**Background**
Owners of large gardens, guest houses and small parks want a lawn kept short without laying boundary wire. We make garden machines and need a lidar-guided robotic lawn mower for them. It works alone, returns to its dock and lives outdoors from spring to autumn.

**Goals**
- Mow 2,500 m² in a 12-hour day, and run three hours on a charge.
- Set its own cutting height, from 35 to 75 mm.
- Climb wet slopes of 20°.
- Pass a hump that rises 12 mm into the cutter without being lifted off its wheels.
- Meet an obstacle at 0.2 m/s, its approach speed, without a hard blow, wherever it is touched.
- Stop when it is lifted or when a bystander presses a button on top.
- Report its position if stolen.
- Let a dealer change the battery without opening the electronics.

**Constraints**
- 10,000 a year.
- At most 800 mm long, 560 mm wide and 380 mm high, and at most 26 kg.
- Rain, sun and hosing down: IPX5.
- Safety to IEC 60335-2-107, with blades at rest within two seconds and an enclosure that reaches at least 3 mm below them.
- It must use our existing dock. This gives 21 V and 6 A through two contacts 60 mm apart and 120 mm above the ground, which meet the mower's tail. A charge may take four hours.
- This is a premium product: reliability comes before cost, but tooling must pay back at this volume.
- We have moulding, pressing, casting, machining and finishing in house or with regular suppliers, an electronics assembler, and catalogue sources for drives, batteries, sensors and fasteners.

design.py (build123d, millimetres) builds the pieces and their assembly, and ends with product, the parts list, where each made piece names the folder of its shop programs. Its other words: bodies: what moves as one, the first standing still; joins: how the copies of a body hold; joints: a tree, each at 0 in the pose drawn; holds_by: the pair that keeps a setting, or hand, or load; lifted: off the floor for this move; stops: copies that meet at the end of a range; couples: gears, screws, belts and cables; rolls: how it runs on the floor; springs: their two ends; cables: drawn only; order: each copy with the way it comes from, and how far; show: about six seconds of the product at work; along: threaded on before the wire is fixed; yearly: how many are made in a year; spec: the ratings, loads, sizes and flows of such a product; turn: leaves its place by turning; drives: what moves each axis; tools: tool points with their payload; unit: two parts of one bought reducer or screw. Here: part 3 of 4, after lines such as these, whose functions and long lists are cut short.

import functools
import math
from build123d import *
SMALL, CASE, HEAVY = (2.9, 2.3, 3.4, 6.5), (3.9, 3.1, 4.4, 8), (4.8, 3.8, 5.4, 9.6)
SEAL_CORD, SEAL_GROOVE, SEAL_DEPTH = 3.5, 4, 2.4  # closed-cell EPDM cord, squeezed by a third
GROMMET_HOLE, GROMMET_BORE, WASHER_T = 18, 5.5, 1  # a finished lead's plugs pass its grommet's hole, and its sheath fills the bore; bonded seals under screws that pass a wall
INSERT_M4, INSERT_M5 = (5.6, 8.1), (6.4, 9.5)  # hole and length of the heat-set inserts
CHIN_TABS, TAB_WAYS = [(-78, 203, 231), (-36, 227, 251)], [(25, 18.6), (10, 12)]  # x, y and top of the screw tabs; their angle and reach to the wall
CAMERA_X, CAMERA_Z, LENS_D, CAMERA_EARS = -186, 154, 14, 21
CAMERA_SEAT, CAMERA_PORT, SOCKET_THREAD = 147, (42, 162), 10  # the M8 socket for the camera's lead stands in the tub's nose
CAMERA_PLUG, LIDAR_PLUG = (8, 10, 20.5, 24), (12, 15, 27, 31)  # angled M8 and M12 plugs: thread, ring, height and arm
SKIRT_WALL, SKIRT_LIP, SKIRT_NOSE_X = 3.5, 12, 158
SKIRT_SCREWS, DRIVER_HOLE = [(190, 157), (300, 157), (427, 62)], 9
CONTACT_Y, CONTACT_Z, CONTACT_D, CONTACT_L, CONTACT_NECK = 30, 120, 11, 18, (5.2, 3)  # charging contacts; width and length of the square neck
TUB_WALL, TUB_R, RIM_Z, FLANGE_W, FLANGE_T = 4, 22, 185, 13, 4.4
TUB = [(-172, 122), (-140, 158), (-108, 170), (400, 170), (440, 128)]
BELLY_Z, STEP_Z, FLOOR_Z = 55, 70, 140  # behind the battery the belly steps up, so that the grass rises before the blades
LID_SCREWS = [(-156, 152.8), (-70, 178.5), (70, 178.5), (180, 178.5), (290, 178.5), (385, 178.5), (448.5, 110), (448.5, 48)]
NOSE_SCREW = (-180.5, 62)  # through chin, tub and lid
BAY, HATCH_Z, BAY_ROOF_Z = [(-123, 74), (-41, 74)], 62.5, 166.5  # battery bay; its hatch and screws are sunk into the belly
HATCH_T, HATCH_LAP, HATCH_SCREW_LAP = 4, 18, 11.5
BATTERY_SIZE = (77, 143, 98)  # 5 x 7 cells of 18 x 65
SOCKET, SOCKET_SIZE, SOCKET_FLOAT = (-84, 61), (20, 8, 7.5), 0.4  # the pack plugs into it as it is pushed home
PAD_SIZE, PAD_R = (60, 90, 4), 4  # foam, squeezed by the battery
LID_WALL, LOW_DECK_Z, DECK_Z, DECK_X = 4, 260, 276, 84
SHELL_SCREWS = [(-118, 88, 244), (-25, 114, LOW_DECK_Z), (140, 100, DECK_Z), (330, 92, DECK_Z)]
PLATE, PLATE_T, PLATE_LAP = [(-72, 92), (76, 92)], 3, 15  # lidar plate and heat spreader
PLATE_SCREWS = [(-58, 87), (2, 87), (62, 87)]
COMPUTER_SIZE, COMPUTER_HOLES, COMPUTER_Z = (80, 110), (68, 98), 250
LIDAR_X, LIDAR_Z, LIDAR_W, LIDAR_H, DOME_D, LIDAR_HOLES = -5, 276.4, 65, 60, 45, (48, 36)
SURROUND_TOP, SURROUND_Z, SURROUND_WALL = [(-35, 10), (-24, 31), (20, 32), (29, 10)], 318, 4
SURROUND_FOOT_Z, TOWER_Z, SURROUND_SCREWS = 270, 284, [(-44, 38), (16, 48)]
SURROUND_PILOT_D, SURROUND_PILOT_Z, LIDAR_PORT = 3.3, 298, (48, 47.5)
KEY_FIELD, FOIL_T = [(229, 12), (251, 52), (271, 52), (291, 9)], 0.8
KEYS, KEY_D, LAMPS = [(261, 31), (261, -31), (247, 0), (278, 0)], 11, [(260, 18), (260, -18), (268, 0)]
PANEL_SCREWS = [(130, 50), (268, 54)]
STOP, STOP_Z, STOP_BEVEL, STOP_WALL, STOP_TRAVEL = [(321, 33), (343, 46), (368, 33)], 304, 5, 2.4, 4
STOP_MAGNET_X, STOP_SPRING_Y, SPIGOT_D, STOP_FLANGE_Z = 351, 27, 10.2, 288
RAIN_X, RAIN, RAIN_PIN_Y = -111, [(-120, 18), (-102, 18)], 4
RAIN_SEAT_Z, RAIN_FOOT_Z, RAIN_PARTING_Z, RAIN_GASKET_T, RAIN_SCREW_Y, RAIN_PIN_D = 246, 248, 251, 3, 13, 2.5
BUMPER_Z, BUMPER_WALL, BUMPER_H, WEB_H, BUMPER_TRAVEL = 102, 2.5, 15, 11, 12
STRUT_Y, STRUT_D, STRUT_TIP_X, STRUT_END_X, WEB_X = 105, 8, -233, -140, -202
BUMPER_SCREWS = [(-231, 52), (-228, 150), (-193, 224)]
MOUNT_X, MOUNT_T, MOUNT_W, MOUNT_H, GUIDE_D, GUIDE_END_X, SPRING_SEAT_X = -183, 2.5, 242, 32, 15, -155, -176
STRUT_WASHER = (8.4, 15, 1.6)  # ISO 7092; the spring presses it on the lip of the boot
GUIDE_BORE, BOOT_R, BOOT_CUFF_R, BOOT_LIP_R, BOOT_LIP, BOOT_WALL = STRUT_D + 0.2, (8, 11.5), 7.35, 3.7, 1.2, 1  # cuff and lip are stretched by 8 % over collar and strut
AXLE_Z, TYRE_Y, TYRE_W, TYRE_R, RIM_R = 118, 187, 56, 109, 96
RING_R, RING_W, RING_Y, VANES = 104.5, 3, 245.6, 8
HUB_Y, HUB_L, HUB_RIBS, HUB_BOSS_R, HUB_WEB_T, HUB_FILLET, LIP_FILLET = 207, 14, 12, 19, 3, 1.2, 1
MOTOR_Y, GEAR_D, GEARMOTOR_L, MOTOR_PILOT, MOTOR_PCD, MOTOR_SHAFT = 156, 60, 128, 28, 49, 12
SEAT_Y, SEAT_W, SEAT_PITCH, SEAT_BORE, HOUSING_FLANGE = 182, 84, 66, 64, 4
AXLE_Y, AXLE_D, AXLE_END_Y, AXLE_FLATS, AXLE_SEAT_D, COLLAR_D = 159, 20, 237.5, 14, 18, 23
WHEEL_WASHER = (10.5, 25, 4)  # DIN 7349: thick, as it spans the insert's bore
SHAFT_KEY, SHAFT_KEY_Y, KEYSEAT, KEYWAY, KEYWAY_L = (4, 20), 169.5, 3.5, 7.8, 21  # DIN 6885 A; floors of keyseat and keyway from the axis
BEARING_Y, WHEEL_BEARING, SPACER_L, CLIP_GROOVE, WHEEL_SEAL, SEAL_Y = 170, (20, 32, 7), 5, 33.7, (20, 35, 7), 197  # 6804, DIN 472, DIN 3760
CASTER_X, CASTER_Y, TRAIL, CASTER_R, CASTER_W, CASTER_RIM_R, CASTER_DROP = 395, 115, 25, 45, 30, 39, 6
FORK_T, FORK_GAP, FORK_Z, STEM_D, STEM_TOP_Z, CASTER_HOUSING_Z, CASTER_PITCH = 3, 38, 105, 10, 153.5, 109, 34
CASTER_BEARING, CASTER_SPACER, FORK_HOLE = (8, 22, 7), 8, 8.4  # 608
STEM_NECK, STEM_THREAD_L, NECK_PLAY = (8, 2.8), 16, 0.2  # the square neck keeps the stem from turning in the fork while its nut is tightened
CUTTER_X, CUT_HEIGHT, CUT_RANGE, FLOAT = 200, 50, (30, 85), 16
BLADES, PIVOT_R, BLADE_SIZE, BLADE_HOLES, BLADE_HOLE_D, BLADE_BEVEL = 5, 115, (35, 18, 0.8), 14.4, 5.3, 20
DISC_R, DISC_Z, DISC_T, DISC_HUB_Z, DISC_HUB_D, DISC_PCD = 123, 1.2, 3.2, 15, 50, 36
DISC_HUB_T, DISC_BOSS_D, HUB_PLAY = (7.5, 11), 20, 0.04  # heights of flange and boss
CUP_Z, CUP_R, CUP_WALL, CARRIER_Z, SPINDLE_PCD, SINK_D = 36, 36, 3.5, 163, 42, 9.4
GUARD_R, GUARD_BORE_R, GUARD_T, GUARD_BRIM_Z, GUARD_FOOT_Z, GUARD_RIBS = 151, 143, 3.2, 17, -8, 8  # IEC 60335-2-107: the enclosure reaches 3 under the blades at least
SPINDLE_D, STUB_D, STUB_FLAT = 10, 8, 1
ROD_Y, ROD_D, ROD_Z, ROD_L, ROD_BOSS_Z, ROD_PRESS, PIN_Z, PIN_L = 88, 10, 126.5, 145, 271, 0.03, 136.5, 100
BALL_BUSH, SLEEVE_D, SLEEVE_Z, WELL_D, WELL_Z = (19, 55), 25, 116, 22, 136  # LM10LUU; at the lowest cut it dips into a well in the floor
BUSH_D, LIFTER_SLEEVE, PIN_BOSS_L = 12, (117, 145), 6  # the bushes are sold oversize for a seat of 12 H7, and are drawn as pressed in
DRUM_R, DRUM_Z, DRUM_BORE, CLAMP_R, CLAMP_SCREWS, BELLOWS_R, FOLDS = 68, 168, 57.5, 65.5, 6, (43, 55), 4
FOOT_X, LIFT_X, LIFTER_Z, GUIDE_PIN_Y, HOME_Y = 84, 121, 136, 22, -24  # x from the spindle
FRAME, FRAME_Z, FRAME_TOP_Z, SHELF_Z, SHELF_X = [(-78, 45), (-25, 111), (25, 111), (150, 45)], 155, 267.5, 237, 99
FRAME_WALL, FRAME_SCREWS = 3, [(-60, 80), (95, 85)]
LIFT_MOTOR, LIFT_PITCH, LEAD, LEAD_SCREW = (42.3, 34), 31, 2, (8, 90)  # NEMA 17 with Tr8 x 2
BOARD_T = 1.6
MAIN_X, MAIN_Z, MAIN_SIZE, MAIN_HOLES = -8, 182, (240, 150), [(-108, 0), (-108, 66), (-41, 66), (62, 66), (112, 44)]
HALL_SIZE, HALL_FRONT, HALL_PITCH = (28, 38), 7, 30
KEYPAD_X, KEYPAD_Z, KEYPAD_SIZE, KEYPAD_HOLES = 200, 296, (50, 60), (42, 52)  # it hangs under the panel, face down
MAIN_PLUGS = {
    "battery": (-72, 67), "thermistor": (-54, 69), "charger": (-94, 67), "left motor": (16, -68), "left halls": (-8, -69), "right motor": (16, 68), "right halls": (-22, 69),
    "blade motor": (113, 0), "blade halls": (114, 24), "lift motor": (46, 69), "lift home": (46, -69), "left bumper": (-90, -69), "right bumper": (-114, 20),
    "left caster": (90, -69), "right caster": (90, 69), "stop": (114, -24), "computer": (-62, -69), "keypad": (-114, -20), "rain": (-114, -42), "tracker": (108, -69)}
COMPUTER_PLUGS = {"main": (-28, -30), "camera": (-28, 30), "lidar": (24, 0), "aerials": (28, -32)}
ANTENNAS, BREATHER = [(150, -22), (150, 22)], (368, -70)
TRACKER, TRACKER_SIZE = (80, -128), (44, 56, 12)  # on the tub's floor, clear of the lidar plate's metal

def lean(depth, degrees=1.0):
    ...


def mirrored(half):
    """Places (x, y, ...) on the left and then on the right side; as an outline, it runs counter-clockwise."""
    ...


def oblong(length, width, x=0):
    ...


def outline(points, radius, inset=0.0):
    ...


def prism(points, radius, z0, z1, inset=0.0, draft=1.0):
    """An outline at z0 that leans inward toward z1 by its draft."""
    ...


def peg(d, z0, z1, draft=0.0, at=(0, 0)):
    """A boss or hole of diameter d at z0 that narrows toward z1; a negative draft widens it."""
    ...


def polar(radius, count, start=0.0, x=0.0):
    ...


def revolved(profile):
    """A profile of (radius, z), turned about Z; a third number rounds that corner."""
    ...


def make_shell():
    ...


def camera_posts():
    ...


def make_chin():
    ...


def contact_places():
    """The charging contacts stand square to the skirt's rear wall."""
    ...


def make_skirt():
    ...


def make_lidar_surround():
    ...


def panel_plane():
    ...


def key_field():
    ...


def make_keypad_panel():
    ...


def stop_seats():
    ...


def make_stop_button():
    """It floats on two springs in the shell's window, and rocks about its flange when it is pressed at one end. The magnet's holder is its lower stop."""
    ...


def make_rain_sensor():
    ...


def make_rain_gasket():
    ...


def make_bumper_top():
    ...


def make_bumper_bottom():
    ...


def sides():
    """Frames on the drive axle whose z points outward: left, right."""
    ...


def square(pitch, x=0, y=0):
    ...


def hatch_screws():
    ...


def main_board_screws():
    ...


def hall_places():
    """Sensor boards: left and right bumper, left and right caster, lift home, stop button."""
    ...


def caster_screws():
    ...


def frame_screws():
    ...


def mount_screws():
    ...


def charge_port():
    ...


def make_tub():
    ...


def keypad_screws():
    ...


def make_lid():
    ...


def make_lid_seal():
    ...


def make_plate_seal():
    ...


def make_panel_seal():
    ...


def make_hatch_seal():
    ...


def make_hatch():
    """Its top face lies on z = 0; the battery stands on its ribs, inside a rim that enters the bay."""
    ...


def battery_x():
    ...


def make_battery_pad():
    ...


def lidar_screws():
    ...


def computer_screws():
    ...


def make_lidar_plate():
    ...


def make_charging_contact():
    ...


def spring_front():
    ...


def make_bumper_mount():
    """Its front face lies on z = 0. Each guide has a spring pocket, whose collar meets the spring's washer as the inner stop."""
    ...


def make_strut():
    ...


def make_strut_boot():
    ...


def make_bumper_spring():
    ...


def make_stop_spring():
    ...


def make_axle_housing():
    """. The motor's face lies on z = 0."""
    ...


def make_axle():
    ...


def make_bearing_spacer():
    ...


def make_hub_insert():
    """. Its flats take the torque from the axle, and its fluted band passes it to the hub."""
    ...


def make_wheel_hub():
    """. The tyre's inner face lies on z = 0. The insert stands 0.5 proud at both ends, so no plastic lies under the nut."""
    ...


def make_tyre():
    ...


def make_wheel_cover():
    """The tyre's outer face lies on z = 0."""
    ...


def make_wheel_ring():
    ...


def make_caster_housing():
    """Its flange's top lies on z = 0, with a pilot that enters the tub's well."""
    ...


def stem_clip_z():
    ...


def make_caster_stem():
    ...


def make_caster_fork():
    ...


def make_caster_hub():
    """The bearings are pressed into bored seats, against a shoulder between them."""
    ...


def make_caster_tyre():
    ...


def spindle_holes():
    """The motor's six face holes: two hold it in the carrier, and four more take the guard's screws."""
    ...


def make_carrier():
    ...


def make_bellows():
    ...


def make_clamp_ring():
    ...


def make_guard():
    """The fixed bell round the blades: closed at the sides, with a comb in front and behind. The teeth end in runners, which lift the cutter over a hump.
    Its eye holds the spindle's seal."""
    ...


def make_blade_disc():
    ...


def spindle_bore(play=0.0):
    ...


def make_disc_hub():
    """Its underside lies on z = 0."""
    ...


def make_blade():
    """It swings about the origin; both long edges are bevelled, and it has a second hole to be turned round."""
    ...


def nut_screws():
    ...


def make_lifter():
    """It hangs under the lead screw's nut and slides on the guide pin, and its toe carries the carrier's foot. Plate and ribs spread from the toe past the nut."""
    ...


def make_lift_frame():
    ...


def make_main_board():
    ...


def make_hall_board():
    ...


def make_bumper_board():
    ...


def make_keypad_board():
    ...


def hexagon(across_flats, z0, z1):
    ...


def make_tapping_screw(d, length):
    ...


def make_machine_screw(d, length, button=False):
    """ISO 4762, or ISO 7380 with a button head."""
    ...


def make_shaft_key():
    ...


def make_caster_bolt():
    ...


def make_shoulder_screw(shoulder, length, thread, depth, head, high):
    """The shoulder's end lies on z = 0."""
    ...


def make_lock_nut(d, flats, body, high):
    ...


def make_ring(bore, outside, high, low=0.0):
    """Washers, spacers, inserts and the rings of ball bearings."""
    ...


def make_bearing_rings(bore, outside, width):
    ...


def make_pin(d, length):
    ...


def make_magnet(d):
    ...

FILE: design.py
def make_shaft_circlip():
    """DIN 471 20 x 1.2, sprung into its groove."""
    groove, lug, back, gap = 9.5, 4, 2.6, 3.6
    with BuildPart() as clip:
        with BuildSketch():
            with Locations((0, 0.2 * back)):
                Circle(groove + 0.8 * back)
            Rectangle(gap + 2 * lug, groove + lug, align=(Align.CENTER, Align.MAX))
            Circle(groove + lug, mode=Mode.INTERSECT)
            Circle(groove, mode=Mode.SUBTRACT)
            Rectangle(gap, 2 * groove, align=(Align.CENTER, Align.MAX), mode=Mode.SUBTRACT)
            with Locations(polar(groove + lug / 2, 1, -71) + polar(groove + lug / 2, 1, -109)):
                Circle(1, mode=Mode.SUBTRACT)
        extrude(amount=1.2)
    return clip.part


def make_bore_circlip():
    """DIN 472 32 x 1.2, sprung into its groove."""
    groove, lug, back, gap = CLIP_GROOVE / 2, 5.4, 3.2, 6.6
    with BuildPart() as clip:
        with BuildSketch():
            Circle(groove + back)
            with Locations((0, -0.2 * back)):
                Circle(groove - 0.8 * back, mode=Mode.SUBTRACT)
            with Locations((0, -groove)):
                Rectangle(gap + 2 * lug, 2 * lug + 2)
            Circle(groove, mode=Mode.INTERSECT)
            Circle(groove - lug, mode=Mode.SUBTRACT)
            Rectangle(gap, 2 * groove, align=(Align.CENTER, Align.MAX), mode=Mode.SUBTRACT)
            with Locations(polar(groove - 2.9, 1, -65) + polar(groove - 2.9, 1, -115)):
                Circle(1.25, mode=Mode.SUBTRACT)
        extrude(amount=1.2)
    return clip.part


def make_e_clip(bore, outside, thickness, gap):
    with BuildPart() as clip:
        with BuildSketch():
            Circle(outside / 2)
            Circle(bore / 2, mode=Mode.SUBTRACT)
            Rectangle(outside, gap, align=(Align.MIN, Align.CENTER), mode=Mode.SUBTRACT)
        extrude(amount=thickness)
    return clip.part


def make_o_ring(bore, thickness):
    with BuildPart() as ring:
        Torus((bore + thickness) / 2, thickness / 2)
    return ring.part


def make_lip_seal(shaft, outside, width):
    """DIN 3760; its air side lies on z = 0."""
    r, h = shaft / 2, (outside - shaft) / 2
    case = [(0.93, 0), (1, 0.1), (1, 0.9), (0.93, 1), (0.76, 1), (0.72, 0.95), (0.72, 0.28)]
    lip = [(0.3, 0.28), (0.25, 0.42), (0.36, 0.6), (0.36, 0.88), (0.23, 0.95), (0, 0.72), (0.2, 0.28), (0.22, 0)]
    return revolved([(r + a * h, b * width) for a, b in case] + [(r + a * width, b * width) for a, b in lip])


def make_bush():
    """Its flange's underside lies on z = 0."""
    return revolved([(5.03, 1), (9, 1), (9, 0), (BUSH_D / 2, 0), (BUSH_D / 2, -8.2), (5.6, -9), (5.03, -9)])


def make_ball_bush():
    """Its top end lies on z = 0. It is bonded into its bore with retaining compound."""
    r, length = BALL_BUSH[0] / 2 - 0.015, BALL_BUSH[1]
    return revolved([(ROD_D / 2 + 0.02, 0), (r - 0.4, 0), (r, -0.4), (r, 0.4 - length), (r - 0.4, -length), (ROD_D / 2 + 0.02, -length)])


def make_countersunk_screw(d, length):
    """ISO 10642; its head's face lies on z = 0."""
    with BuildPart() as screw:
        add(revolved([(0, -length), (0.4 * d, -length), (d / 2, 0.1 * d - length), (d / 2, -0.62 * d), (1.12 * d, 0), (0, 0)]))
        add(hexagon(0.62 * d, -0.4 * d, 0), mode=Mode.SUBTRACT)
    return screw.part


def make_nut(d, flats, high):
    with BuildPart() as nut:
        add(hexagon(flats, 0, high))
        add(peg(d, 0, high), mode=Mode.SUBTRACT)
    return nut.part


def make_grommet():
    """It comes on its lead, and its neck grips the sheath. Its flange lies on the wall's outer face at z = 0."""
    r, bore = GROMMET_HOLE / 2, GROMMET_BORE / 2
    return revolved([(bore, -5), (bore + 1.6, -5), (bore + 3, -2), (r + 2, -2), (r + 2.5, 0), (r, 0), (r, TUB_WALL), (r + 1.2, TUB_WALL), (r - 2, TUB_WALL + 3), (bore, TUB_WALL + 3)])


def make_camera_socket():
    """It is fitted from inside, with a seal under its hexagon. The wall's outer face lies on z = 0."""
    with BuildPart() as socket:
        add([peg(CAMERA_PLUG[0], -11, -4), peg(SOCKET_THREAD, -4, TUB_WALL + 12), hexagon(14, TUB_WALL, TUB_WALL + 4)])
    return socket.part


def make_angled_plug(thread, ring, height, arm):
    """The mouth of its ring lies on z = 0, and its lead leaves along +x."""
    body = ring - 1
    with BuildPart() as plug:
        add([peg(ring, 0, 0.45 * height), peg(body, 0, height), Plane.YZ * peg(body - 1, 0, arm, 3, (0, height - body / 2))])
        add(peg(thread, 0, 0.33 * height), mode=Mode.SUBTRACT)
    return plug.part


def make_battery_socket():
    """Its flange lies under z = 0, and its barbs over the roof of the bay."""
    plan, nose = oblong(*SOCKET_SIZE[:2]), HATCH_Z + 3 + BATTERY_SIZE[2] - SOCKET_SIZE[2] - BAY_ROOF_Z
    with BuildPart() as socket:
        add(prism(plan, 0, nose, 11, draft=0))
        chamfer(socket.faces().sort_by(Axis.Z)[0].edges(), 1.5)
        add(prism(plan, 1, -2, 0, -2.5, 0))
        add(prism(oblong(SOCKET_SIZE[0] + 2 * SOCKET_FLOAT + 1.6, 5), 0, TUB_WALL, TUB_WALL + 4, draft=20))
    return socket.part


def make_breather():
    return revolved([(0, 5), (7, 5), (8, 4), (8, 0), (6, 0), (6, -LID_WALL), (6.5, -LID_WALL), (5.5, -7), (4, -7), (4, 2), (0, 2)])


def make_ring_terminal():
    with BuildPart() as terminal:
        with BuildSketch():
            Circle(4.75)
            Rectangle(9, 4, align=(Align.MIN, Align.CENTER))
            Circle(2.65, mode=Mode.SUBTRACT)
        extrude(amount=0.8)
        add(Plane.YZ * peg(4, 7.3, 16, at=(0, 2)))
    return terminal.part


def make_gearmotor():
    """Its face lies on z = 0: three planetary stages, the motor, and the cap over its Hall sensors."""
    r, gear = GEAR_D / 2, 56
    with BuildPart() as case:
        add(revolved([(0, -GEARMOTOR_L), (r - 4, -GEARMOTOR_L), (r - 2, 2 - GEARMOTOR_L), (r - 2, 14 - GEARMOTOR_L), (r - 1.5, 14 - GEARMOTOR_L), (r - 1.5, -gear), (r, -gear),
                      (r, -0.5), (r - 0.5, 0), (MOTOR_PILOT / 2 - 0.02, 0), (MOTOR_PILOT / 2 - 0.02, 2), (6.05, 2), (6.05, -14), (0, -14)]))
        add([peg(4, 0, -10, at=p) for p in polar(MOTOR_PCD / 2, 4)], mode=Mode.SUBTRACT)
    return case.part


def make_gearmotor_shaft():
    with BuildPart() as shaft:
        add(peg(MOTOR_SHAFT - 0.02, -13.9, 25))
        with BuildSketch(Plane.YZ.offset(KEYSEAT)), Locations((0, SHAFT_KEY_Y - MOTOR_Y)):
            SlotOverall(*SHAFT_KEY[::-1], rotation=90)
        extrude(amount=SHAFT_KEY[0], mode=Mode.SUBTRACT)
    return shaft.part


def make_blade_motor():
    """Its face lies on z = 0, and the shaft points down."""
    with BuildPart() as case:
        add(revolved([(0, 85), (27, 85), (28.5, 83.5), (28.5, 72), (28, 72), (28, 12), (28.5, 12), (28.5, 0), (12.5, 0), (12.5, -2), (5.05, -2), (5.05, 20), (0, 20)]))
        add([peg(4, 0, 10, at=p) for holes in spindle_holes() for p in holes], mode=Mode.SUBTRACT)
    return case.part


def motor_face_z():
    return CUP_Z + 4


def make_blade_motor_shaft():
    end, shoulder = DISC_HUB_Z + 0.3 - motor_face_z(), DISC_HUB_Z + DISC_HUB_T[1] - motor_face_z()
    with BuildPart() as shaft:
        add(peg(SPINDLE_D, shoulder, 19.9))
        extrude(Pos(Z=end) * spindle_bore(), shoulder - end)
        add(peg(4, end, end + 11), mode=Mode.SUBTRACT)
    return shaft.part


def make_lift_motor():
    """Its face lies on z = 0, and the screw points down."""
    side, length = LIFT_MOTOR
    with BuildPart() as case:
        Box(side, side, length, align=(Align.CENTER, Align.CENTER, Align.MIN))
        chamfer(case.edges().filter_by(Axis.Z), 4.5)
        add(peg(22, 0, -2))
        add([peg(LEAD_SCREW[0] + 0.1, -2, 7), *(peg(3, 0, 4.5, at=p) for p in square(LIFT_PITCH))], mode=Mode.SUBTRACT)
        with Locations((0, side / 2, length - 5.4)):
            Box(16, 12, 5, mode=Mode.SUBTRACT)  # socket
    return case.part


def make_lift_screw():
    d, length = LEAD_SCREW
    return revolved([(0, 6.9), (d / 2, 6.9), (d / 2, 0.8 - length), (d / 2 - 0.8, -length), (0, -length)])


def make_lift_nut():
    """Its flange's underside lies on z = 0."""
    with BuildPart() as nut:
        add([peg(10.2, -10, 5), peg(22, 0, 3.5)])
        add([peg(LEAD_SCREW[0] + 0.1, -10, 5), *(peg(3, 0, 3.5, at=p) for p in polar(8, 4, 45))], mode=Mode.SUBTRACT)
    return nut.part


def make_battery():
    with BuildPart() as pack:
        Box(*BATTERY_SIZE, align=(Align.CENTER, Align.CENTER, Align.MIN))
        fillet(pack.edges(), 3)
        with Locations((SOCKET[0] - battery_x(), SOCKET[1], BATTERY_SIZE[2])):
            Box(*SOCKET_SIZE, align=(Align.CENTER, Align.CENTER, Align.MAX), mode=Mode.SUBTRACT)  # its contacts
    return pack.part


def make_lidar():
    """The finned foot and the neck under the dome."""
    neck = SURROUND_Z + 1 - LIDAR_Z
    with BuildPart() as lidar:
        add(prism(oblong(LIDAR_W, LIDAR_W), 9, 0, 16, draft=0))
        add(revolved([(0, 16), (30, 16), (25.5, 30), (DOME_D / 2 + 2, 32), (DOME_D / 2 + 2, neck - 0.6), (DOME_D / 2 + 1.4, neck), (0, neck)]))
        add(Plane.YZ * peg(LIDAR_PLUG[0], 0, LIDAR_W / 2 + 9, at=(0, 9)))  # M12 socket
        add([peg(3, 0, 5, at=p) for p in oblong(*LIDAR_HOLES)], mode=Mode.SUBTRACT)
    return lidar.part


def make_lidar_dome():
    neck, r = SURROUND_Z + 1 - LIDAR_Z, DOME_D / 2
    with BuildPart() as dome:
        with BuildSketch(Plane.XZ):
            with BuildLine():
                Polyline((0, LIDAR_H), (0, neck), (r, neck))
                ThreePointArc((r, neck), (0.68 * r, neck + 0.72 * (LIDAR_H - neck)), (0, LIDAR_H))
            make_face()
        revolve(axis=Axis.Z)
    return dome.part


def make_camera():
    """Its front face lies on x = 0, and its axis on z = 0."""
    ear = CAMERA_SEAT - CAMERA_Z
    with BuildPart() as camera:
        with Locations((5.5, 0, 1)):
            Box(11, 30, 22)
        add(prism(oblong(8, 2 * CAMERA_EARS + 8, 6), 3, ear, ear + 2, draft=0))
        add(Plane.YZ * peg(LENS_D, 0, -11))
        add([peg(3.2, ear, ear + 2, at=(x - CAMERA_X, y)) for x, y in camera_posts()], mode=Mode.SUBTRACT)
    return camera.part


def make_camera_lens():
    return revolved([(0, 0), (LENS_D / 2 - 1, 0), (LENS_D / 2 - 2.5, 1.4), (0, 2.2)])


def make_computer():
    """Its board lies on z = 0, with the processor's lid and thermal pad above and its sockets below."""
    with BuildPart() as computer:
        extrude(outline(oblong(*COMPUTER_SIZE), 3), BOARD_T)
        add(prism(oblong(22, 20), 1, BOARD_T, LOW_DECK_Z - 2 - COMPUTER_Z, draft=0))
        add([prism([(x + u, y + v) for u, v in oblong(8, 14)], 0, 0, -6, draft=0) for x, y in COMPUTER_PLUGS.values()])
        add([peg(3.2, 0, BOARD_T, at=p) for p in computer_screws()], mode=Mode.SUBTRACT)
    return computer.part


def make_key_foil():
    with BuildPart() as foil:
        extrude(outline(key_field(), 2), -FOIL_T)
        add([peg(d, 0, high, 50, (x - KEY_FIELD[0][0], y)) for d, high, spots in ((KEY_D, 0.7, KEYS), (2.6, 0.4, LAMPS)) for x, y in spots])
    return foil.part


def make_antenna(length, width, high):
    return prism(oblong(length, width), 2, 0, high, draft=0)


def make_tracker():
    return prism(oblong(*TRACKER_SIZE[:2]), 3, 0, TRACKER_SIZE[2], draft=0)


# ---- Places

UP, DOWN, FORE, AFT, LEFT, RIGHT = (0, 0, 1), (0, 0, -1), (-1, 0, 0), (1, 0, 0), (0, -1, 0), (0, 1, 0)
FLIP = Rot(X=180)
CUTTER = Location((CUTTER_X, 0, CUT_HEIGHT))
CASTERS = [Location((CASTER_X, y, 0)) for y in (-CASTER_Y, CASTER_Y)]
CASTER_AXLES = [caster * Location((TRAIL, 0, CASTER_R), (-90, 0, 0)) for caster in CASTERS]
STRUTS = [Location((0, y, BUMPER_Z), (0, 90, 0)) for y in (-STRUT_Y, 0, STRUT_Y)]
PIVOTS = [CUTTER * Rot(Z=360 * k / BLADES) * Pos(PIVOT_R, 0) for k in range(BLADES)]


def from_above(points, z=0.0):
    return [Pos(p[0], p[1], z + sum(p[2:])) for p in points]


def from_below(points, z=0.0):
    return [place * FLIP for place in from_above(points, z)]


def on_axle(*stations):
    """Places on the left and then on the right drive axle, at distances from the middle plane."""
    return [side * Pos(Z=y) for side in sides() for y in stations]


def washered(places):
    return [place * Pos(Z=WASHER_T) for place in places]

SEALED = {
    "shell": from_below(mirrored(SHELL_SCREWS), -LID_WALL), "surround": from_below(mirrored(SURROUND_SCREWS), TOWER_Z - PLATE_T),
    "spindle": [CUTTER * place for place in from_below(spindle_holes()[1], CUP_Z - GUARD_T)],
    "gearmotors": [side * place for side in sides() for place in from_above(polar(MOTOR_PCD / 2, 4), MOTOR_Y + 4)]}
CASE_SCREWS = {
    "lid": from_below(mirrored(LID_SCREWS), RIM_Z - FLANGE_T), "hatch": from_below(hatch_screws(), HATCH_Z - HATCH_T), "casters": from_below(caster_screws(), FLOOR_Z - 4),
    "skirt": from_below(mirrored(SKIRT_SCREWS), FLOOR_Z - SKIRT_WALL), "clamp ring": from_above(polar(CLAMP_R, CLAMP_SCREWS, 0, CUTTER_X), DRUM_Z + 4),
    "shell": washered(SEALED["shell"]), "panel": from_below(mirrored(PANEL_SCREWS), DECK_Z - LID_WALL),
    "surround": washered(SEALED["surround"]), "chin": from_below(mirrored(CHIN_TABS), -3)}
SHORT_SCREWS = {
    "bumper": from_below(mirrored(BUMPER_SCREWS), BUMPER_Z - BUMPER_WALL), "plate": from_above(mirrored(PLATE_SCREWS), LOW_DECK_Z + PLATE_T),
    "frame": from_above(frame_screws(), FRAME_Z + FRAME_WALL), "mount": [Location((MOUNT_X, y, z), (0, -90, 0)) for y, z in mount_screws()]}
BOARD_SCREWS = {
    "main": from_above(main_board_screws(), MAIN_Z + BOARD_T), "keypad": from_below(keypad_screws(), KEYPAD_Z - BOARD_T), "computer": from_below(computer_screws(), COMPUTER_Z),
    "camera": from_above(camera_posts(), CAMERA_SEAT + 2)}
MAGNETS = [*(strut * Pos(Z=STRUT_END_X - 3) for strut in STRUTS[::2]), *(caster * Pos(Z=STEM_TOP_Z - 3) for caster in CASTERS), CUTTER * Pos(LIFT_X, HOME_Y, LIFTER_Z - 10)]
BUSHES = [*(place for caster in CASTERS for place in (caster * Pos(Z=CASTER_HOUSING_Z) * FLIP, caster * Pos(Z=FLOOR_Z + 2))),
          CUTTER * Pos(LIFT_X, GUIDE_PIN_Y, LIFTER_SLEEVE[0]) * FLIP, CUTTER * Pos(LIFT_X, GUIDE_PIN_Y, LIFTER_SLEEVE[1])]
# Entries for the leads of charging contacts, lidar and camera: places on the outer face whose z points inward
GROMMETS = [Pos(*charge_port(), FLOOR_Z), Pos(*LIDAR_PORT, LOW_DECK_Z + TUB_WALL) * FLIP]
CAMERA_ENTRY = Location((TUB[0][0] + lean(RIM_Z - CAMERA_PORT[1]), *CAMERA_PORT), (0, 89, 0))
PLUGS = {"camera": CAMERA_ENTRY * Pos(Z=-4.5) * FLIP * Rot(Z=90), "lidar": Location(Plane((LIDAR_X + LIDAR_W / 2 + 0.5, 0, LIDAR_Z + 9), x_dir=RIGHT, z_dir=AFT))}
# On a charging contact, from the skirt's inner face: washer, nut, terminal and lock nut. The current's joint lies between the two nuts
CONTACT_STACK = [place * Pos(Z=-SKIRT_WALL) * FLIP for place in contact_places()]

if __name__ == "__main__":
    case_screw, short_screw, long_screw, seat_screw = make_tapping_screw(CASE[0], 16), make_tapping_screw(CASE[0], 13), make_tapping_screw(CASE[0], 19), make_tapping_screw(HEAVY[0], 16)
    board_screw, sensor_screw, rain_screw = (make_tapping_screw(SMALL[0], length) for length in (9.5, 8, 13))
    gearmotor_screw, end_screw, lidar_screw, lift_motor_screw, nut_screw = (make_machine_screw(*size) for size in ((4, 12), (4, 10), (3, 20), (3, 6), (3, 8)))
    spindle_screw, disc_screw, blade_screw = make_machine_screw(4, 16, True), make_machine_screw(5, 10, True), make_shoulder_screw(5, DISC_Z, 4, 7, 10, 2)
    wheel_inner, wheel_outer = make_bearing_rings(*WHEEL_BEARING)
    caster_inner, caster_outer = make_bearing_rings(*CASTER_BEARING)
    gearmotor, gearmotor_shaft, housing, axle, spacer, shaft_key = make_gearmotor(), make_gearmotor_shaft(), make_axle_housing(), make_axle(), make_bearing_spacer(), make_shaft_key()
    shaft_circlip, bore_circlip, wheel_seal, housing_o_ring = make_shaft_circlip(), make_bore_circlip(), make_lip_seal(*WHEEL_SEAL), make_o_ring(65, 2)
    hub, tyre, cover, ring, wheel_washer, wheel_nut = make_wheel_hub(), make_tyre(), make_wheel_cover(), make_wheel_ring(), make_ring(*WHEEL_WASHER), make_lock_nut(10, 16, 8.4, 11.4)
    caster_housing, stem, fork, caster_hub, caster_tyre = make_caster_housing(), make_caster_stem(), make_caster_fork(), make_caster_hub(), make_caster_tyre()
    caster_bolt, caster_nut, caster_spacer, stem_clip = make_caster_bolt(), make_lock_nut(8, 13, 6.8, 9.2), make_ring(8.2, 12, CASTER_SPACER), make_e_clip(8, 16, 1, 6.5)
    strut, boot, bumper_spring, strut_clip, guide_o_ring = make_strut(), make_strut_boot(), make_bumper_spring(), make_e_clip(7, 14, 0.9, 5.8), make_o_ring(14, 2)
    blade, blade_insert, rod, bush, magnet, hall_board = make_blade(), make_ring(4, INSERT_M4[0], 0, -INSERT_M4[1]), make_pin(ROD_D, ROD_L), make_bush(), make_magnet(5), make_hall_board()
    contact, terminal, contact_nut, stud_nut, contact_washer = make_charging_contact(), make_ring_terminal(), make_lock_nut(5, 8, 4.7, 6.2), make_nut(5, 8, 4.7), make_ring(5.3, 10, 1)
    grommet, ball_bush, bumper_board, hub_insert, motor_screw = make_grommet(), make_ball_bush(), make_bumper_board(), make_hub_insert(), make_countersunk_screw(4, 10)
    stop_spring, rain_pin = make_stop_spring(), make_pin(RAIN_PIN_D, 16)
    strut_washer, sealing_washer, lidar_washer = make_ring(*STRUT_WASHER), make_ring(4.5, 7, WASHER_T), make_ring(3.6, 7.5, WASHER_T)
    clip_y = BEARING_Y + 2 * WHEEL_BEARING[2] + SPACER_L
    assembly = Compound(children=[
        Pos() * make_tub(),  # Tub-1
        Pos() * make_lid(),  # Lid-1
        Pos() * make_shell(),  # Shell-1
        Pos() * make_chin(),  # Chin-1
        Pos() * make_skirt(),  # Skirt-1
        Pos(Z=RIM_Z - SEAL_DEPTH / 2) * make_lid_seal(),  # Lid seal-1
        Pos(Z=HATCH_Z) * make_hatch(),  # Hatch-1
        Pos(Z=HATCH_Z - SEAL_DEPTH / 2) * make_hatch_seal(),  # Hatch seal-1
        Pos(battery_x(), 0, HATCH_Z + 3) * make_battery(),  # Battery-1
        Pos(battery_x(), 0, BAY_ROOF_Z - PAD_SIZE[2]) * make_battery_pad(),  # Battery pad-1
        Pos(*SOCKET, BAY_ROOF_Z) * make_battery_socket(),  # Battery socket-1
        Pos(MAIN_X, 0, MAIN_Z) * make_main_board(),  # Main board-1
        *[place * bumper_board for place in hall_places()[:2]],  # Bumper board
        *[place * hall_board for place in hall_places()[2:]],  # Hall board
        *[place * grommet for place in GROMMETS],  # Grommet
        CAMERA_ENTRY * make_camera_socket(),  # Camera socket-1
        CAMERA_ENTRY * FLIP * make_nut(SOCKET_THREAD, 13, 3),  # Socket nut-1
        PLUGS["camera"] * make_angled_plug(*CAMERA_PLUG),  # Camera plug-1
        PLUGS["lidar"] * make_angled_plug(*LIDAR_PLUG),  # Lidar plug-1
        Pos(*BREATHER, DECK_Z) * make_breather(),  # Breather-1
        *[place * contact for place in contact_places()],  # Charging contact
        *[place * contact_washer for place in CONTACT_STACK],  # Contact washer
        *[place * Pos(Z=1) * stud_nut for place in CONTACT_STACK],  # Stud nut
        *[place * Pos(Z=5.7) * Rot(Z=turn) * terminal for place, turn in zip(CONTACT_STACK, (-90, 90))],  # Ring terminal
        *[place * Pos(Z=6.5) * contact_nut for place in CONTACT_STACK],  # Contact nut
        Pos(Z=LOW_DECK_Z) * make_lidar_plate(),  # Lidar plate-1
        Pos(Z=LOW_DECK_Z - SEAL_DEPTH / 2) * make_plate_seal(),  # Plate seal-1
        Pos(LIDAR_X, 0, LIDAR_Z) * make_lidar(),  # Lidar-1
        Pos(LIDAR_X, 0, LIDAR_Z) * make_lidar_dome(),  # Lidar dome-1
        Pos() * make_lidar_surround(),  # Lidar surround-1
        Pos(Z=COMPUTER_Z) * make_computer(),  # Computer-1
        Pos() * make_keypad_panel(),  # Keypad panel-1
        Pos(Z=DECK_Z - SEAL_DEPTH / 2) * make_panel_seal(),  # Panel seal-1
        panel_plane().location * make_key_foil(),  # Key foil-1
        Pos(KEYPAD_X, 0, KEYPAD_Z) * FLIP * make_keypad_board(),  # Keypad board-1
        Pos(*ANTENNAS[0], DECK_Z) * make_antenna(25, 25, 6),  # Satellite antenna-1
        Pos(*ANTENNAS[1], DECK_Z) * make_antenna(50, 15, 1),  # Radio antenna-1
        Pos(*TRACKER, FLOOR_Z + TUB_WALL) * make_tracker(),  # Tracker-1
        Pos() * make_stop_button(),  # Stop button-1
        Pos(STOP_MAGNET_X, 0, DECK_Z + STOP_TRAVEL + 0.5) * make_magnet(8),  # Stop magnet-1
        *[place * stop_spring for place in from_above(stop_seats(), DECK_Z)],  # Stop spring
        Pos() * make_rain_sensor(),  # Rain sensor-1
        Pos(RAIN_X, 0, RAIN_SEAT_Z) * make_rain_gasket(),  # Rain gasket-1
        *[place * rain_pin for place in from_above(mirrored([(RAIN_X, RAIN_PIN_Y)]), RAIN_SEAT_Z + 6.5)],  # Rain pin
        Pos(CAMERA_X, 0, CAMERA_Z) * make_camera(),  # Camera-1
        Location((CAMERA_X - 11, 0, CAMERA_Z), (0, -90, 0)) * make_camera_lens(),  # Camera lens-1
        Pos(Z=BUMPER_Z) * make_bumper_top(),  # Bumper top-1
        Pos(Z=BUMPER_Z) * make_bumper_bottom(),  # Bumper bottom-1
        STRUTS[1] * Location((0, 0, MOUNT_X), (0, 0, 90)) * make_bumper_mount(),  # Bumper mount-1
        *[place * Pos(Z=STRUT_TIP_X) * strut for place in STRUTS],  # Strut
        *[place * Pos(Z=WEB_X) * boot for place in STRUTS],  # Strut boot
        *[place * Pos(Z=WEB_X + BOOT_LIP) * strut_washer for place in STRUTS],  # Strut washer
        *[place * Pos(Z=spring_front()) * bumper_spring for place in STRUTS],  # Bumper spring
        *[place * Pos(Z=GUIDE_END_X) * strut_clip for place in STRUTS],  # Strut clip
        *[place * Pos(Z=MOUNT_X + MOUNT_T + 1.5) * guide_o_ring for place in STRUTS],  # Guide O-ring
        *[place * gearmotor for place in on_axle(MOTOR_Y)],  # Gearmotor
        *[place * gearmotor_shaft for place in on_axle(MOTOR_Y)],  # Gearmotor shaft
        *[place * housing for place in on_axle(MOTOR_Y)],  # Axle housing
        *[place * housing_o_ring for place in on_axle(SEAT_Y + 0.5)],  # Housing O-ring
        *[place * axle for place in on_axle(AXLE_Y)],  # Axle
        *[place * Location((KEYSEAT, 0, 0), (0, 90, 0)) * shaft_key for place in on_axle(SHAFT_KEY_Y)],  # Shaft key
        *[place * wheel_inner for place in on_axle(BEARING_Y, clip_y - WHEEL_BEARING[2])],  # Wheel bearing inner
        *[place * wheel_outer for place in on_axle(BEARING_Y, clip_y - WHEEL_BEARING[2])],  # Wheel bearing outer
        *[place * spacer for place in on_axle(BEARING_Y + WHEEL_BEARING[2], clip_y)],  # Bearing spacer
        *[place * shaft_circlip for place in on_axle(clip_y + 0.05)],  # Shaft circlip
        *[place * bore_circlip for place in on_axle(clip_y + SPACER_L + 0.05)],  # Bore circlip
        *[place * FLIP * wheel_seal for place in on_axle(SEAL_Y + WHEEL_SEAL[2])],  # Wheel seal
        *[place * hub for place in on_axle(TYRE_Y)],  # Wheel hub
        *[place * hub_insert for place in on_axle(HUB_Y)],  # Hub insert
        *[place * tyre for place in on_axle(TYRE_Y)],  # Tyre
        *[place * wheel_washer for place in on_axle(HUB_Y + HUB_L)],  # Wheel washer
        *[place * wheel_nut for place in on_axle(HUB_Y + HUB_L + WHEEL_WASHER[2])],  # Wheel nut
        *[place * cover for place in on_axle(TYRE_Y + TYRE_W)],  # Wheel cover
        *[place * ring for place in on_axle(RING_Y)],  # Wheel ring
        *[place * Pos(Z=FLOOR_Z) * caster_housing for place in CASTERS],  # Caster housing
        *[place * Pos(Z=FORK_Z) * stem for place in CASTERS],  # Caster stem
        *[place * Pos(Z=stem_clip_z()) * stem_clip for place in CASTERS],  # Stem clip
        *[place * Pos(Z=FORK_Z) * fork for place in CASTERS],  # Caster fork
        *[place * Pos(Z=FORK_Z - FORK_T) * FLIP * strut_washer for place in CASTERS],  # Fork washer
        *[place * caster_hub for place in CASTER_AXLES],  # Caster hub
        *[place * caster_tyre for place in CASTER_AXLES],  # Caster tyre
        *[place * turn * Pos(Z=CASTER_SPACER / 2) * caster_inner for place in CASTER_AXLES for turn in (FLIP, Pos())],  # Caster bearing inner
        *[place * turn * Pos(Z=CASTER_SPACER / 2) * caster_outer for place in CASTER_AXLES for turn in (FLIP, Pos())],  # Caster bearing outer
        *[place * Pos(Z=z) * caster_spacer for place in CASTER_AXLES for z in (-FORK_GAP / 2, -CASTER_SPACER / 2, FORK_GAP / 2 - CASTER_SPACER)],  # Caster spacer
        *[place * FLIP * Pos(Z=FORK_GAP / 2 + FORK_T) * caster_bolt for place in CASTER_AXLES],  # Caster bolt
        *[place * caster_nut for a, b in zip(CASTERS, CASTER_AXLES) for place in (a * Pos(Z=FORK_Z - FORK_T - STRUT_WASHER[2]) * FLIP, b * Pos(Z=FORK_GAP / 2 + FORK_T))],  # Caster nut
        *[place * bush for place in BUSHES],  # Bush
        *[place * magnet for place in MAGNETS],  # Magnet
        Pos(CUTTER_X, 0) * make_lift_frame(),  # Lift frame-1
        *[place * rod for place in from_above(mirrored([(CUTTER_X, ROD_Y)]), ROD_Z)],  # Guide rod
        Pos(CUTTER_X + LIFT_X, GUIDE_PIN_Y, PIN_Z) * make_pin(ROD_D, PIN_L),  # Guide pin-1
        Pos(CUTTER_X + LIFT_X, 0, SHELF_Z) * make_lift_motor(),  # Lift motor-1
        Pos(CUTTER_X + LIFT_X, 0, SHELF_Z) * make_lift_screw(),  # Lift screw-1
        CUTTER * Pos(LIFT_X, 0, LIFTER_Z) * make_lift_nut(),  # Lift nut-1
        CUTTER * make_lifter(),  # Lifter-1
        CUTTER * Pos(FOOT_X, 0, LIFTER_Z) * make_ring(5, INSERT_M5[0], 0, -INSERT_M5[1]),  # Lifter insert-1
        CUTTER * Pos(FOOT_X, 0, LIFTER_Z) * make_shoulder_screw(6, FLOAT + 4, 5, 9.5, 10, 4.5),  # Float screw-1
        CUTTER * make_carrier(),  # Carrier-1
        *[CUTTER * place * ball_bush for place in from_above(mirrored([(0, ROD_Y)]), CARRIER_Z)],  # Ball bush
        CUTTER * Pos(Z=CUP_Z) * make_bellows(),  # Bellows-1
        Pos(CUTTER_X, 0, DRUM_Z) * make_clamp_ring(),  # Clamp ring-1
        CUTTER * Pos(Z=motor_face_z()) * make_blade_motor(),  # Blade motor-1
        CUTTER * Pos(Z=motor_face_z()) * make_blade_motor_shaft(),  # Blade motor shaft-1
        *[CUTTER * place * motor_screw for place in from_below(spindle_holes()[0], CUP_Z + 0.2)],  # Motor screw
        CUTTER * make_guard(),  # Guard-1
        CUTTER * Pos(Z=CUP_Z - 7) * make_lip_seal(SPINDLE_D, 22, 7),  # Spindle seal-1
        CUTTER * Pos(Z=DISC_HUB_Z) * make_disc_hub(),  # Disc hub-1
        CUTTER * Pos(Z=DISC_HUB_Z - 1) * make_ring(4.3, 12, 1),  # Hub washer-1
        CUTTER * make_blade_disc(),  # Blade disc-1
        *[place * Pos(Z=DISC_Z) * FLIP * blade_insert for place in PIVOTS],  # Blade insert
        *[place * blade for place in PIVOTS],  # Blade
        *[place * Pos(Z=DISC_Z) * FLIP * blade_screw for place in PIVOTS],  # Blade screw
        *[CUTTER * place * disc_screw for place in from_below(polar(DISC_PCD / 2, 3), DISC_HUB_Z - DISC_T)],  # Disc screw
        *[place * spindle_screw for place in washered(SEALED["spindle"])],  # Spindle screw
        *[place * end_screw for place in (*on_axle(AXLE_END_Y + 2.5), CUTTER * Pos(Z=DISC_HUB_Z - 1) * FLIP)],  # End screw
        *[CUTTER * place * nut_screw for place in from_below(nut_screws(), LIFTER_Z - 4)],  # Nut screw
        *[place * lift_motor_screw for place in from_below(square(LIFT_PITCH, CUTTER_X + LIFT_X), SHELF_Z - FRAME_WALL)],  # Lift motor screw
        *[place * lidar_screw for place in from_below(lidar_screws(), LOW_DECK_Z)],  # Lidar screw
        *[place * lidar_washer for place in from_below(lidar_screws(), LOW_DECK_Z + WASHER_T)],  # Lidar washer
        *[place * sealing_washer for places in SEALED.values() for place in places],  # Sealing washer
        *[place * gearmotor_screw for place in washered(SEALED["gearmotors"])],  # Gearmotor screw
        *[side * place * seat_screw for side in sides() for place in from_above(square(SEAT_PITCH), SEAT_Y + HOUSING_FLANGE)],  # Seat screw
        *[place * case_screw for places in CASE_SCREWS.values() for place in places],  # Case screw
        *[place * short_screw for places in SHORT_SCREWS.values() for place in places],  # Short screw
        *[place * long_screw for place in from_below(mirrored([NOSE_SCREW]), RIM_Z - FLANGE_T - 3)],  # Nose screw
        *[place * board_screw for places in BOARD_SCREWS.values() for place in places],  # Board screw
        *[place * rain_screw for place in from_below(mirrored([(RAIN_X, RAIN_SCREW_Y)]), RAIN_SEAT_Z - LID_WALL)],  # Rain screw
        *[place * Pos(0, s * HALL_PITCH / 2, BOARD_T) * sensor_screw for place in hall_places() for s in (-1, 1)],  # Sensor screw
    ])


# ---- The product

def copies(name, *numbers):
    return [f"{name}-{n}" for n in numbers]


def run_of(name, count, k=0):
    """The k-th run of so many copies."""
    return copies(name, *range(k * count + 1, (k + 1) * count + 1))


def listed(name, table, use):
    """The copies that one use takes from a table of places."""
    before = sum(len(table[key]) for key in list(table)[:list(table).index(use)])
    return copies(name, *range(before + 1, before + len(table[use]) + 1))


def screws(use):
    return next(listed(name, table, use) for name, table in (("Case screw", CASE_SCREWS), ("Short screw", SHORT_SCREWS), ("Board screw", BOARD_SCREWS)) if use in table)


def washers(use):
    return listed("Sealing washer", SEALED, use)


def each(k, *names):
    return [f"{name}-{k + 1}" for name in names]


def put(names, way=None, travel=40, **more):
    step = {"put": [names] if isinstance(names, str) else names, **more}
    return {**step, "from": list(way), "travel": travel} if way else step


def group(name, *steps):
    return {"group": name, "steps": list(steps)}


def made(name, material, finish, **more):
    return {name: {"folder": name.lower().replace(" ", "_"), "material": material, "finish": finish, **more}}


def unit(name, material, finish, grams, **more):
    return {"bought": name, "material": material, "finish": finish, "grams": grams, **more}


def tapped(d, pitch, points, z0, z1, male=False):
    return [{"male": male, "d": d, "pitch": pitch, "from": [x, y, z0], "to": [x, y, z1]} for x, y in points]


def lead(d, finish, *stops):
    """A cable through points; a point may be followed by its direction, and by its body if that isn't the chassis."""
    stops = [stop if isinstance(stop[0], tuple) else (stop,) for stop in stops]
    through = []
    for k, (point, *more) in enumerate(stops):
        way = more[0] if more else Vector(stops[k + 1][0]) - Vector(stops[k - 1][0])
        through.append([more[1] if more[1:] else "chassis", list(point), [round(v, 3) for v in Vector(way).normalized()]])
    return {"d": d, "finish": finish, "through": through}


def main_plug(name, aside=0.0):
    x, y = MAIN_PLUGS[name]
    return (MAIN_X + x + aside, y, MAIN_Z + BOARD_T + (10 if "motor" in name or name in ("battery", "charger") else 6)), DOWN


def computer_plug(name):
    return (*COMPUTER_PLUGS[name], COMPUTER_Z - 6), UP


def hall_plug(k):
    place = hall_places()[k]
    return tuple((place * Pos(HALL_SIZE[0] - HALL_FRONT, 0, BOARD_T + 1.6)).position), tuple(Plane(place).x_dir)


def plug_end(name, sizes):
    """Where the lead leaves an angled plug, and its way."""
    _, ring, height, arm = sizes
    return tuple((PLUGS[name] * Pos(arm, 0, height - (ring - 1) / 2)).position), tuple(Plane(PLUGS[name]).x_dir)


def wheel_drive(k):
    out, inner = (LEFT, RIGHT)[k], (RIGHT, LEFT)[k]
    bearing = lambda n: each(2 * k + n, "Wheel bearing inner", "Wheel bearing outer")
    return [
        group(f"motor {k + 1}", put(each(k, "Gearmotor", "Gearmotor shaft")), put(each(k, "Shaft key"), AFT, 15)),
        group(f"axle {k + 1}", put(each(k, "Axle")), put(bearing(0), out, 70), put(each(2 * k, "Bearing spacer"), out, 65), put(bearing(1), out, 60), put(each(k, "Shaft circlip"), out, 50)),
        group(f"drive {k + 1}", put(each(k, "Axle housing")), put(f"@axle {k + 1}", out, 50), put(each(2 * k + 1, "Bearing spacer"), out, 50), put(each(k, "Bore circlip"), out, 50),
              put(each(k, "Wheel seal"), out, 50), put(f"@motor {k + 1}", inner, 30), put(washers("gearmotors")[4 * k:4 * k + 4], out, 50), put(run_of("Gearmotor screw", 4, k), out, 50),
              put(each(k, "Housing O-ring"), inner, 170)),
        put(f"@drive {k + 1}", out, 170), put(run_of("Seat screw", 4, k), out, 60)]


def drive_wheel(k):
    out = (LEFT, RIGHT)[k]
    return [group(f"wheel {k + 1}", put(each(k, "Hub insert")), put(each(k, "Wheel hub"), out, 60), put(each(k, "Tyre"), in_place="poured")), put(f"@wheel {k + 1}", out, 80),
            put(each(k, "Wheel washer"), out), put(each(k, "Wheel nut"), out),
            group(f"cover {k + 1}", put(each(k, "Wheel cover")), put(each(k, "Wheel ring"), out, 20)), put(f"@cover {k + 1}", out), put(each(k, "End screw"), out)]


def caster(k):
    bearing = lambda n: each(2 * k + n, "Caster bearing inner", "Caster bearing outer")
    spacers, bushes, nuts = run_of("Caster spacer", 3, k), run_of("Bush", 2, k), run_of("Caster nut", 2, k)
    return [
        group(f"caster wheel {k + 1}", put(each(k, "Caster hub")), put(each(k, "Caster tyre"), in_place="poured"), put(bearing(0), LEFT, 20), put(spacers[1], RIGHT, 30),
              put(bearing(1), RIGHT, 20), put(spacers[0], LEFT, 20), put(spacers[2], RIGHT, 20)),
        group(f"swivel {k + 1}", put(each(k, "Caster housing")), put(bushes[0], DOWN, 15), put(bushes[1], UP, 15), put(each(k, "Caster stem"), DOWN, 55),
              put(each(k, "Stem clip"), FORE, 20), put(each(k + 2, "Magnet"), UP, 10)),
        put(f"@swivel {k + 1}", DOWN, 60), put(screws("casters")[4 * k:4 * k + 4], DOWN, 60), put(each(k, "Caster fork"), DOWN, 30), put(each(k, "Fork washer"), DOWN, 90), put(nuts[0], DOWN, 90),
        put(f"@caster wheel {k + 1}", DOWN, 70), put(each(k, "Caster bolt"), LEFT, 60), put(nuts[1], RIGHT, 20)]


GREY, DARK, BLACK, STAINLESS, RUBBER, FOAM = "#8b9093 plastic", "#4b4b4a plastic", "#232325 plastic", "stainless steel", "black rubber", "dark grey foam"
GEARMOTOR = "brushless planetary gear motor 60 mm, 18 V, 50 W, 71:1, 50 rpm, 7 N m, Hall sensors"
BLADE_MOTOR = "brushless motor 57 mm, 18 V, 150 W, 3000 rpm, 0.45 N m, Hall sensors"
LIFT_UNIT = "lead screw stepper motor 17 x 34, Tr8 x 2, 90 long, 1.3 A"
LIDAR, CAMERA = "3D lidar 360 deg, 9-27 V, 6.5 W, Ethernet, IP67", "sealed USB camera module 5 V, 1 W, IP67"
WHEEL_BALLS, CASTER_BALLS = "sealed ball bearing 6804-2RS, 20 x 32 x 7", "sealed ball bearing 608-2RS, 8 x 22 x 7"
SIDE_NAMES = ("left", "right")
MOTOR_TOP = CUT_HEIGHT + motor_face_z() + 85

product = {
    "name": "Lidar-guided robotic lawn mower",
    "yearly": 10000,
    "pieces": {
        **made("Shell", "ASA", GREY), **made("Chin", "ASA", GREY), **made("Skirt", "ASA", "#666766 plastic"),
        **made("Tub", "PA6-GF30", DARK), **made("Lid", "PA6-GF30", DARK), **made("Hatch", "PA6-GF30", DARK),
        **made("Lid seal", "foam", FOAM), **made("Hatch seal", "foam", FOAM), **made("Plate seal", "foam", FOAM), **made("Panel seal", "foam", FOAM), **made("Rain gasket", "foam", FOAM),
        **made("Battery pad", "foam", FOAM), **made("Charging contact", "brass C260", "nickel", threads=tapped(5, 0.8, [(0, 0)], -CONTACT_L, -CONTACT_NECK[1] - 0.8, True)),
        **made("Main board", "FR4", "green plastic"), **made("Hall board", "FR4", "green plastic"), **made("Bumper board", "FR4", "green plastic"), **made("Keypad board", "FR4", "green plastic"),
        **made("Lidar plate", "aluminium A380", "aluminium"), **made("Lidar surround", "aluminium A380", "#8b9093 paint"), **made("Keypad panel", "PC", "#4a463d plastic"),
        **made("Stop button", "ASA", "#c8434c plastic"), **made("Stop spring", "stainless steel 304", STAINLESS), **made("Rain sensor", "ASA", GREY),
        **made("Bumper top", "ASA", "#343234 plastic"), **made("Bumper bottom", "ASA", "#5a5856 plastic"), **made("Bumper mount", "PA6-GF30", BLACK),
        **made("Strut", "stainless steel 304", STAINLESS), **made("Strut boot", "rubber EPDM", RUBBER), **made("Bumper spring", "stainless steel 304", STAINLESS),
        **made("Axle housing", "aluminium A380", "aluminium"), **made("Bearing spacer", "aluminium 6061-T6", "aluminium"),
        **made("Axle", "stainless steel 303", STAINLESS), **made("Hub insert", "sintered stainless steel", STAINLESS),
        **made("Wheel hub", "PA6-GF30", BLACK), **made("Tyre", "rubber EPDM", "#262625 rubber"), **made("Wheel cover", "ASA", "#5e5d5b plastic"), **made("Wheel ring", "ASA", "#b85652 plastic"),
        **made("Caster housing", "PA6-GF30", BLACK), **made("Caster stem", "stainless steel 304", STAINLESS, threads=tapped(8, 1.25, [(0, 0)], -STEM_THREAD_L, -STEM_NECK[1] - 1.25, True)),
        **made("Caster fork", "steel DC01", "zinc steel"), **made("Caster hub", "PA6-GF30", DARK), **made("Caster tyre", "TPU", RUBBER),
        **made("Lift frame", "aluminium A380", "aluminium"), **made("Lifter", "PA6-GF30", BLACK), **made("Carrier", "aluminium A380", "aluminium"),
        **made("Bellows", "rubber EPDM", RUBBER), **made("Clamp ring", "PA6-GF30", BLACK), **made("Guard", "PA6-GF30", DARK), **made("Blade disc", "PA6-GF30", BLACK),
        **made("Disc hub", "sintered stainless steel", STAINLESS), **made("Blade", "stainless steel 420", STAINLESS),
        "Gearmotor": unit(GEARMOTOR, "steel", "black paint", 1470, threads=tapped(4, 0.7, polar(MOTOR_PCD / 2, 4), 0, -10)),
        "Gearmotor shaft": unit(GEARMOTOR, "steel", "steel", 33),
        "Blade motor": unit(BLADE_MOTOR, "steel", "black paint", 1100, threads=tapped(4, 0.7, sum(spindle_holes(), []), 0, 10)),
        "Blade motor shaft": unit(BLADE_MOTOR, "stainless steel 420", STAINLESS, 25, threads=tapped(4, 0.7, [(0, 0)], DISC_HUB_Z + 0.3 - motor_face_z(), DISC_HUB_Z + 11.3 - motor_face_z())),
        "Lift motor": unit(LIFT_UNIT, "steel", "black paint", 214, threads=tapped(3, 0.5, square(LIFT_PITCH), 0, 4.5)),
        "Lift screw": unit(LIFT_UNIT, "stainless steel 304", STAINLESS, 33, threads=tapped(LEAD_SCREW[0], LEAD, [(0, 0)], -3, -LEAD_SCREW[1], True)),
        "Lift nut": unit(LIFT_UNIT, "brass", "brass", 14, threads=tapped(LEAD_SCREW[0], LEAD, [(0, 0)], -10, 5) + tapped(3, 0.5, polar(8, 4, 45), 0, 3.5)),
        "Battery": unit("lithium battery pack 18 V, 17.5 Ah, with protection board and thermistor", "ABS", "#2a4f8a plastic", 1900),
        "Lidar": unit(LIDAR, "aluminium", "aluminium", 240, threads=tapped(3, 0.5, oblong(*LIDAR_HOLES), 0, 5)
                      + [{"male": True, "d": LIDAR_PLUG[0], "pitch": 1, "from": [LIDAR_W / 2, 0, 9], "to": [LIDAR_W / 2 + 9, 0, 9]}]),
        "Lidar dome": unit(LIDAR, "PC", "#12303a plastic", 25),
        "Camera": unit(CAMERA, "ABS", BLACK, 24), "Camera lens": unit(CAMERA, "glass", "#4a3a66 plastic", 1),
        "Computer": unit("navigation computer board 9-24 V, 8 W, with thermal pad, Wi-Fi, 4G and satellite receiver", "FR4", "green plastic", 110),
        "Key foil": unit("membrane keypad, 4 keys and 3 lamps, self-adhesive, with flat tail", "PC", "#55534d plastic", 6),
        "Satellite antenna": unit("satellite patch antenna 25 x 25, self-adhesive", "ceramic", "beige plastic", 14),
        "Radio antenna": unit("4G and Wi-Fi antenna strip 50 x 15, self-adhesive", "FR4", BLACK, 2),
        "Tracker": unit("4G and satellite tracker 56 x 44 x 12, self-adhesive, with motion sensor and rechargeable 1000 mAh cell, 5 V", "ABS", BLACK, 45),
        "Breather": unit("snap-in breather vent 12, PTFE membrane", "PA6", BLACK, 1),
        "Grommet": unit("snap-in sealing grommet for an 18 hole, cable 4 to 6 mm, with strain relief, IP67", "rubber EPDM", RUBBER, 3),
        "Camera socket": unit("panel connector M8 A, 4 pins, rear mounting M10 x 0.75, with seal and lead, IP67", "brass", "nickel", 9,
                              threads=tapped(SOCKET_THREAD, 0.75, [(0, 0)], -4, TUB_WALL, True) + tapped(CAMERA_PLUG[0], 1, [(0, 0)], -11, -4, True)),
        "Socket nut": unit("panel nut M10 x 0.75, 13 across", "brass", "nickel", 2, threads=tapped(SOCKET_THREAD, 0.75, [(0, 0)], 0, 3)),
        "Camera plug": unit("moulded cable plug M8 A, 4 poles, angled, IP67", "PA6", BLACK, 6, threads=tapped(CAMERA_PLUG[0], 1, [(0, 0)], 0, 0.33 * CAMERA_PLUG[2])),
        "Lidar plug": unit("moulded cable plug M12 A, 12 poles, angled, IP67", "PA6", BLACK, 16, threads=tapped(LIDAR_PLUG[0], 1, [(0, 0)], 0, 0.33 * LIDAR_PLUG[2])),
        "Battery socket": unit("floating snap-in blade connector for a battery pack, 2 poles of 30 A and 2 signal poles", "PA6", BLACK, 8),
        "Ball bush": unit("sealed linear ball bearing LM10LUU, 10 x 19 x 55", "bearing steel", "ground steel", 62),

        "Blade insert": unit("knurled heat-set insert M4 x 8.1, for a 5.6 hole", "brass", "brass", 1.1, threads=tapped(4, 0.7, [(0, 0)], 0, -INSERT_M4[1])),
        "Lifter insert": unit("knurled heat-set insert M5 x 9.5, for a 6.4 hole", "brass", "brass", 1.2, threads=tapped(5, 0.8, [(0, 0)], 0, -INSERT_M5[1])),
        "Sealing washer": unit("bonded seal M4, 4.5 x 7 x 1, stainless and nitrile", "stainless steel 304", STAINLESS, 0.15),
        "Lidar washer": unit("bonded seal M3, 3.6 x 7.5 x 1, stainless and nitrile", "stainless steel 304", STAINLESS, 0.2),
        **dict.fromkeys(("Strut washer", "Fork washer"), unit("narrow washer ISO 7092 M8, 8.4 x 15 x 1.6", "stainless steel 304", STAINLESS, 1.5)),
        "Shaft key": unit("parallel key DIN6885 A 4 x 4 x 20, steel C45", "steel C45", "steel", 2.4),
        "Ring terminal": unit("crimp ring terminal M5, 1.5-2.5 mm2", "copper, tinned", "tin", 0.8),
        "Wheel seal": unit("rotary shaft seal 20 x 35 x 7, type A, nbr", "rubber", RUBBER, 10), "Spindle seal": unit("rotary shaft seal 10 x 22 x 7, type A, nbr", "rubber", RUBBER, 4),
        "Shaft circlip": unit("shaft circlip DIN 471 20 x 1.2, groove 19 x 1.3", "spring steel", "blackened spring steel", 1.3),
        "Bore circlip": unit("bore circlip DIN 472 32 x 1.2, groove 33.7 x 1.3", "spring steel", "blackened spring steel", 2.3),
        "Bush": unit("flanged plain bush 10 x 12 x 10, flange 18, plastic", "filled pa6 with solid lubricant", "dark grey plastic", 0.7),
        "Guide rod": unit("hardened and ground stainless shaft 10 h6 x 145", "stainless steel 420", STAINLESS, 88),
        "Float screw": unit("shoulder screw 6 x 20, M5, ISO 7379", "stainless steel 304", STAINLESS, 8, threads=tapped(5, 0.8, [(0, 0)], 0, -9.5, True)),
        "Blade screw": unit("mower blade shoulder screw M4, shoulder 5 x 1.2", "stainless steel 304", STAINLESS, 2, threads=tapped(4, 0.7, [(0, 0)], 0, -7, True)),
        "Wheel washer": unit("heavy washer DIN 7349 M10, 10.5 x 25 x 4", "stainless steel 304", STAINLESS, 12.5), "Hub washer": unit("large washer ISO 7093 M4", "stainless steel 304", STAINLESS, 0.8),
        "Wheel bearing inner": unit(WHEEL_BALLS, "steel", "steel", 6), "Wheel bearing outer": unit(WHEEL_BALLS, "steel", "steel", 12),
        "Caster bearing inner": unit(CASTER_BALLS, "steel", "steel", 4), "Caster bearing outer": unit(CASTER_BALLS, "steel", "steel", 8),
        "Caster spacer": unit("spacer sleeve 12 x 8.2 x 8", "stainless steel 304", STAINLESS, 3.8),
        # Machine and shoulder screws come with a locking patch on the thread, which their names leave out
        **{name: {"bought": size, "finish": STAINLESS} for name, size in {
            "Case screw": "TAPPING 3.9x16", "Short screw": "TAPPING 3.9x13", "Nose screw": "TAPPING 3.9x19", "Seat screw": "TAPPING 4.8x16", "Board screw": "TAPPING 2.9x9.5",
            "Sensor screw": "TAPPING 2.9x8", "Rain screw": "TAPPING 2.9x13", "Gearmotor screw": "ISO4762 M4x12", "End screw": "ISO4762 M4x10", "Lidar screw": "ISO4762 M3x20", "Lift motor screw": "ISO4762 M3x6",
            "Nut screw": "ISO4762 M3x8", "Motor screw": "ISO10642 M4x10", "Spindle screw": "ISO7380 M4x16", "Disc screw": "ISO7380 M5x10", "Caster bolt": "ISO4017 M8x55",
            "Caster nut": "ISO7040 M8", "Wheel nut": "ISO7040 M10", "Contact nut": "ISO7040 M5", "Contact washer": "ISO7089 M5", "Guide pin": "ISO2338 10x100", "Rain pin": "ISO2338 2.5x16",
            "Stem clip": "DIN6799 8", "Strut clip": "DIN6799 7"}.items()},
        **{name: {"bought": size} for name, size in {
            "Housing O-ring": "ORING 65x2", "Guide O-ring": "ORING 14x2", "Magnet": "MAGNET 5x3", "Stop magnet": "MAGNET 8x3"}.items()},
        "Stud nut": {"bought": "ISO4032 M5", "finish": "brass"},
    },
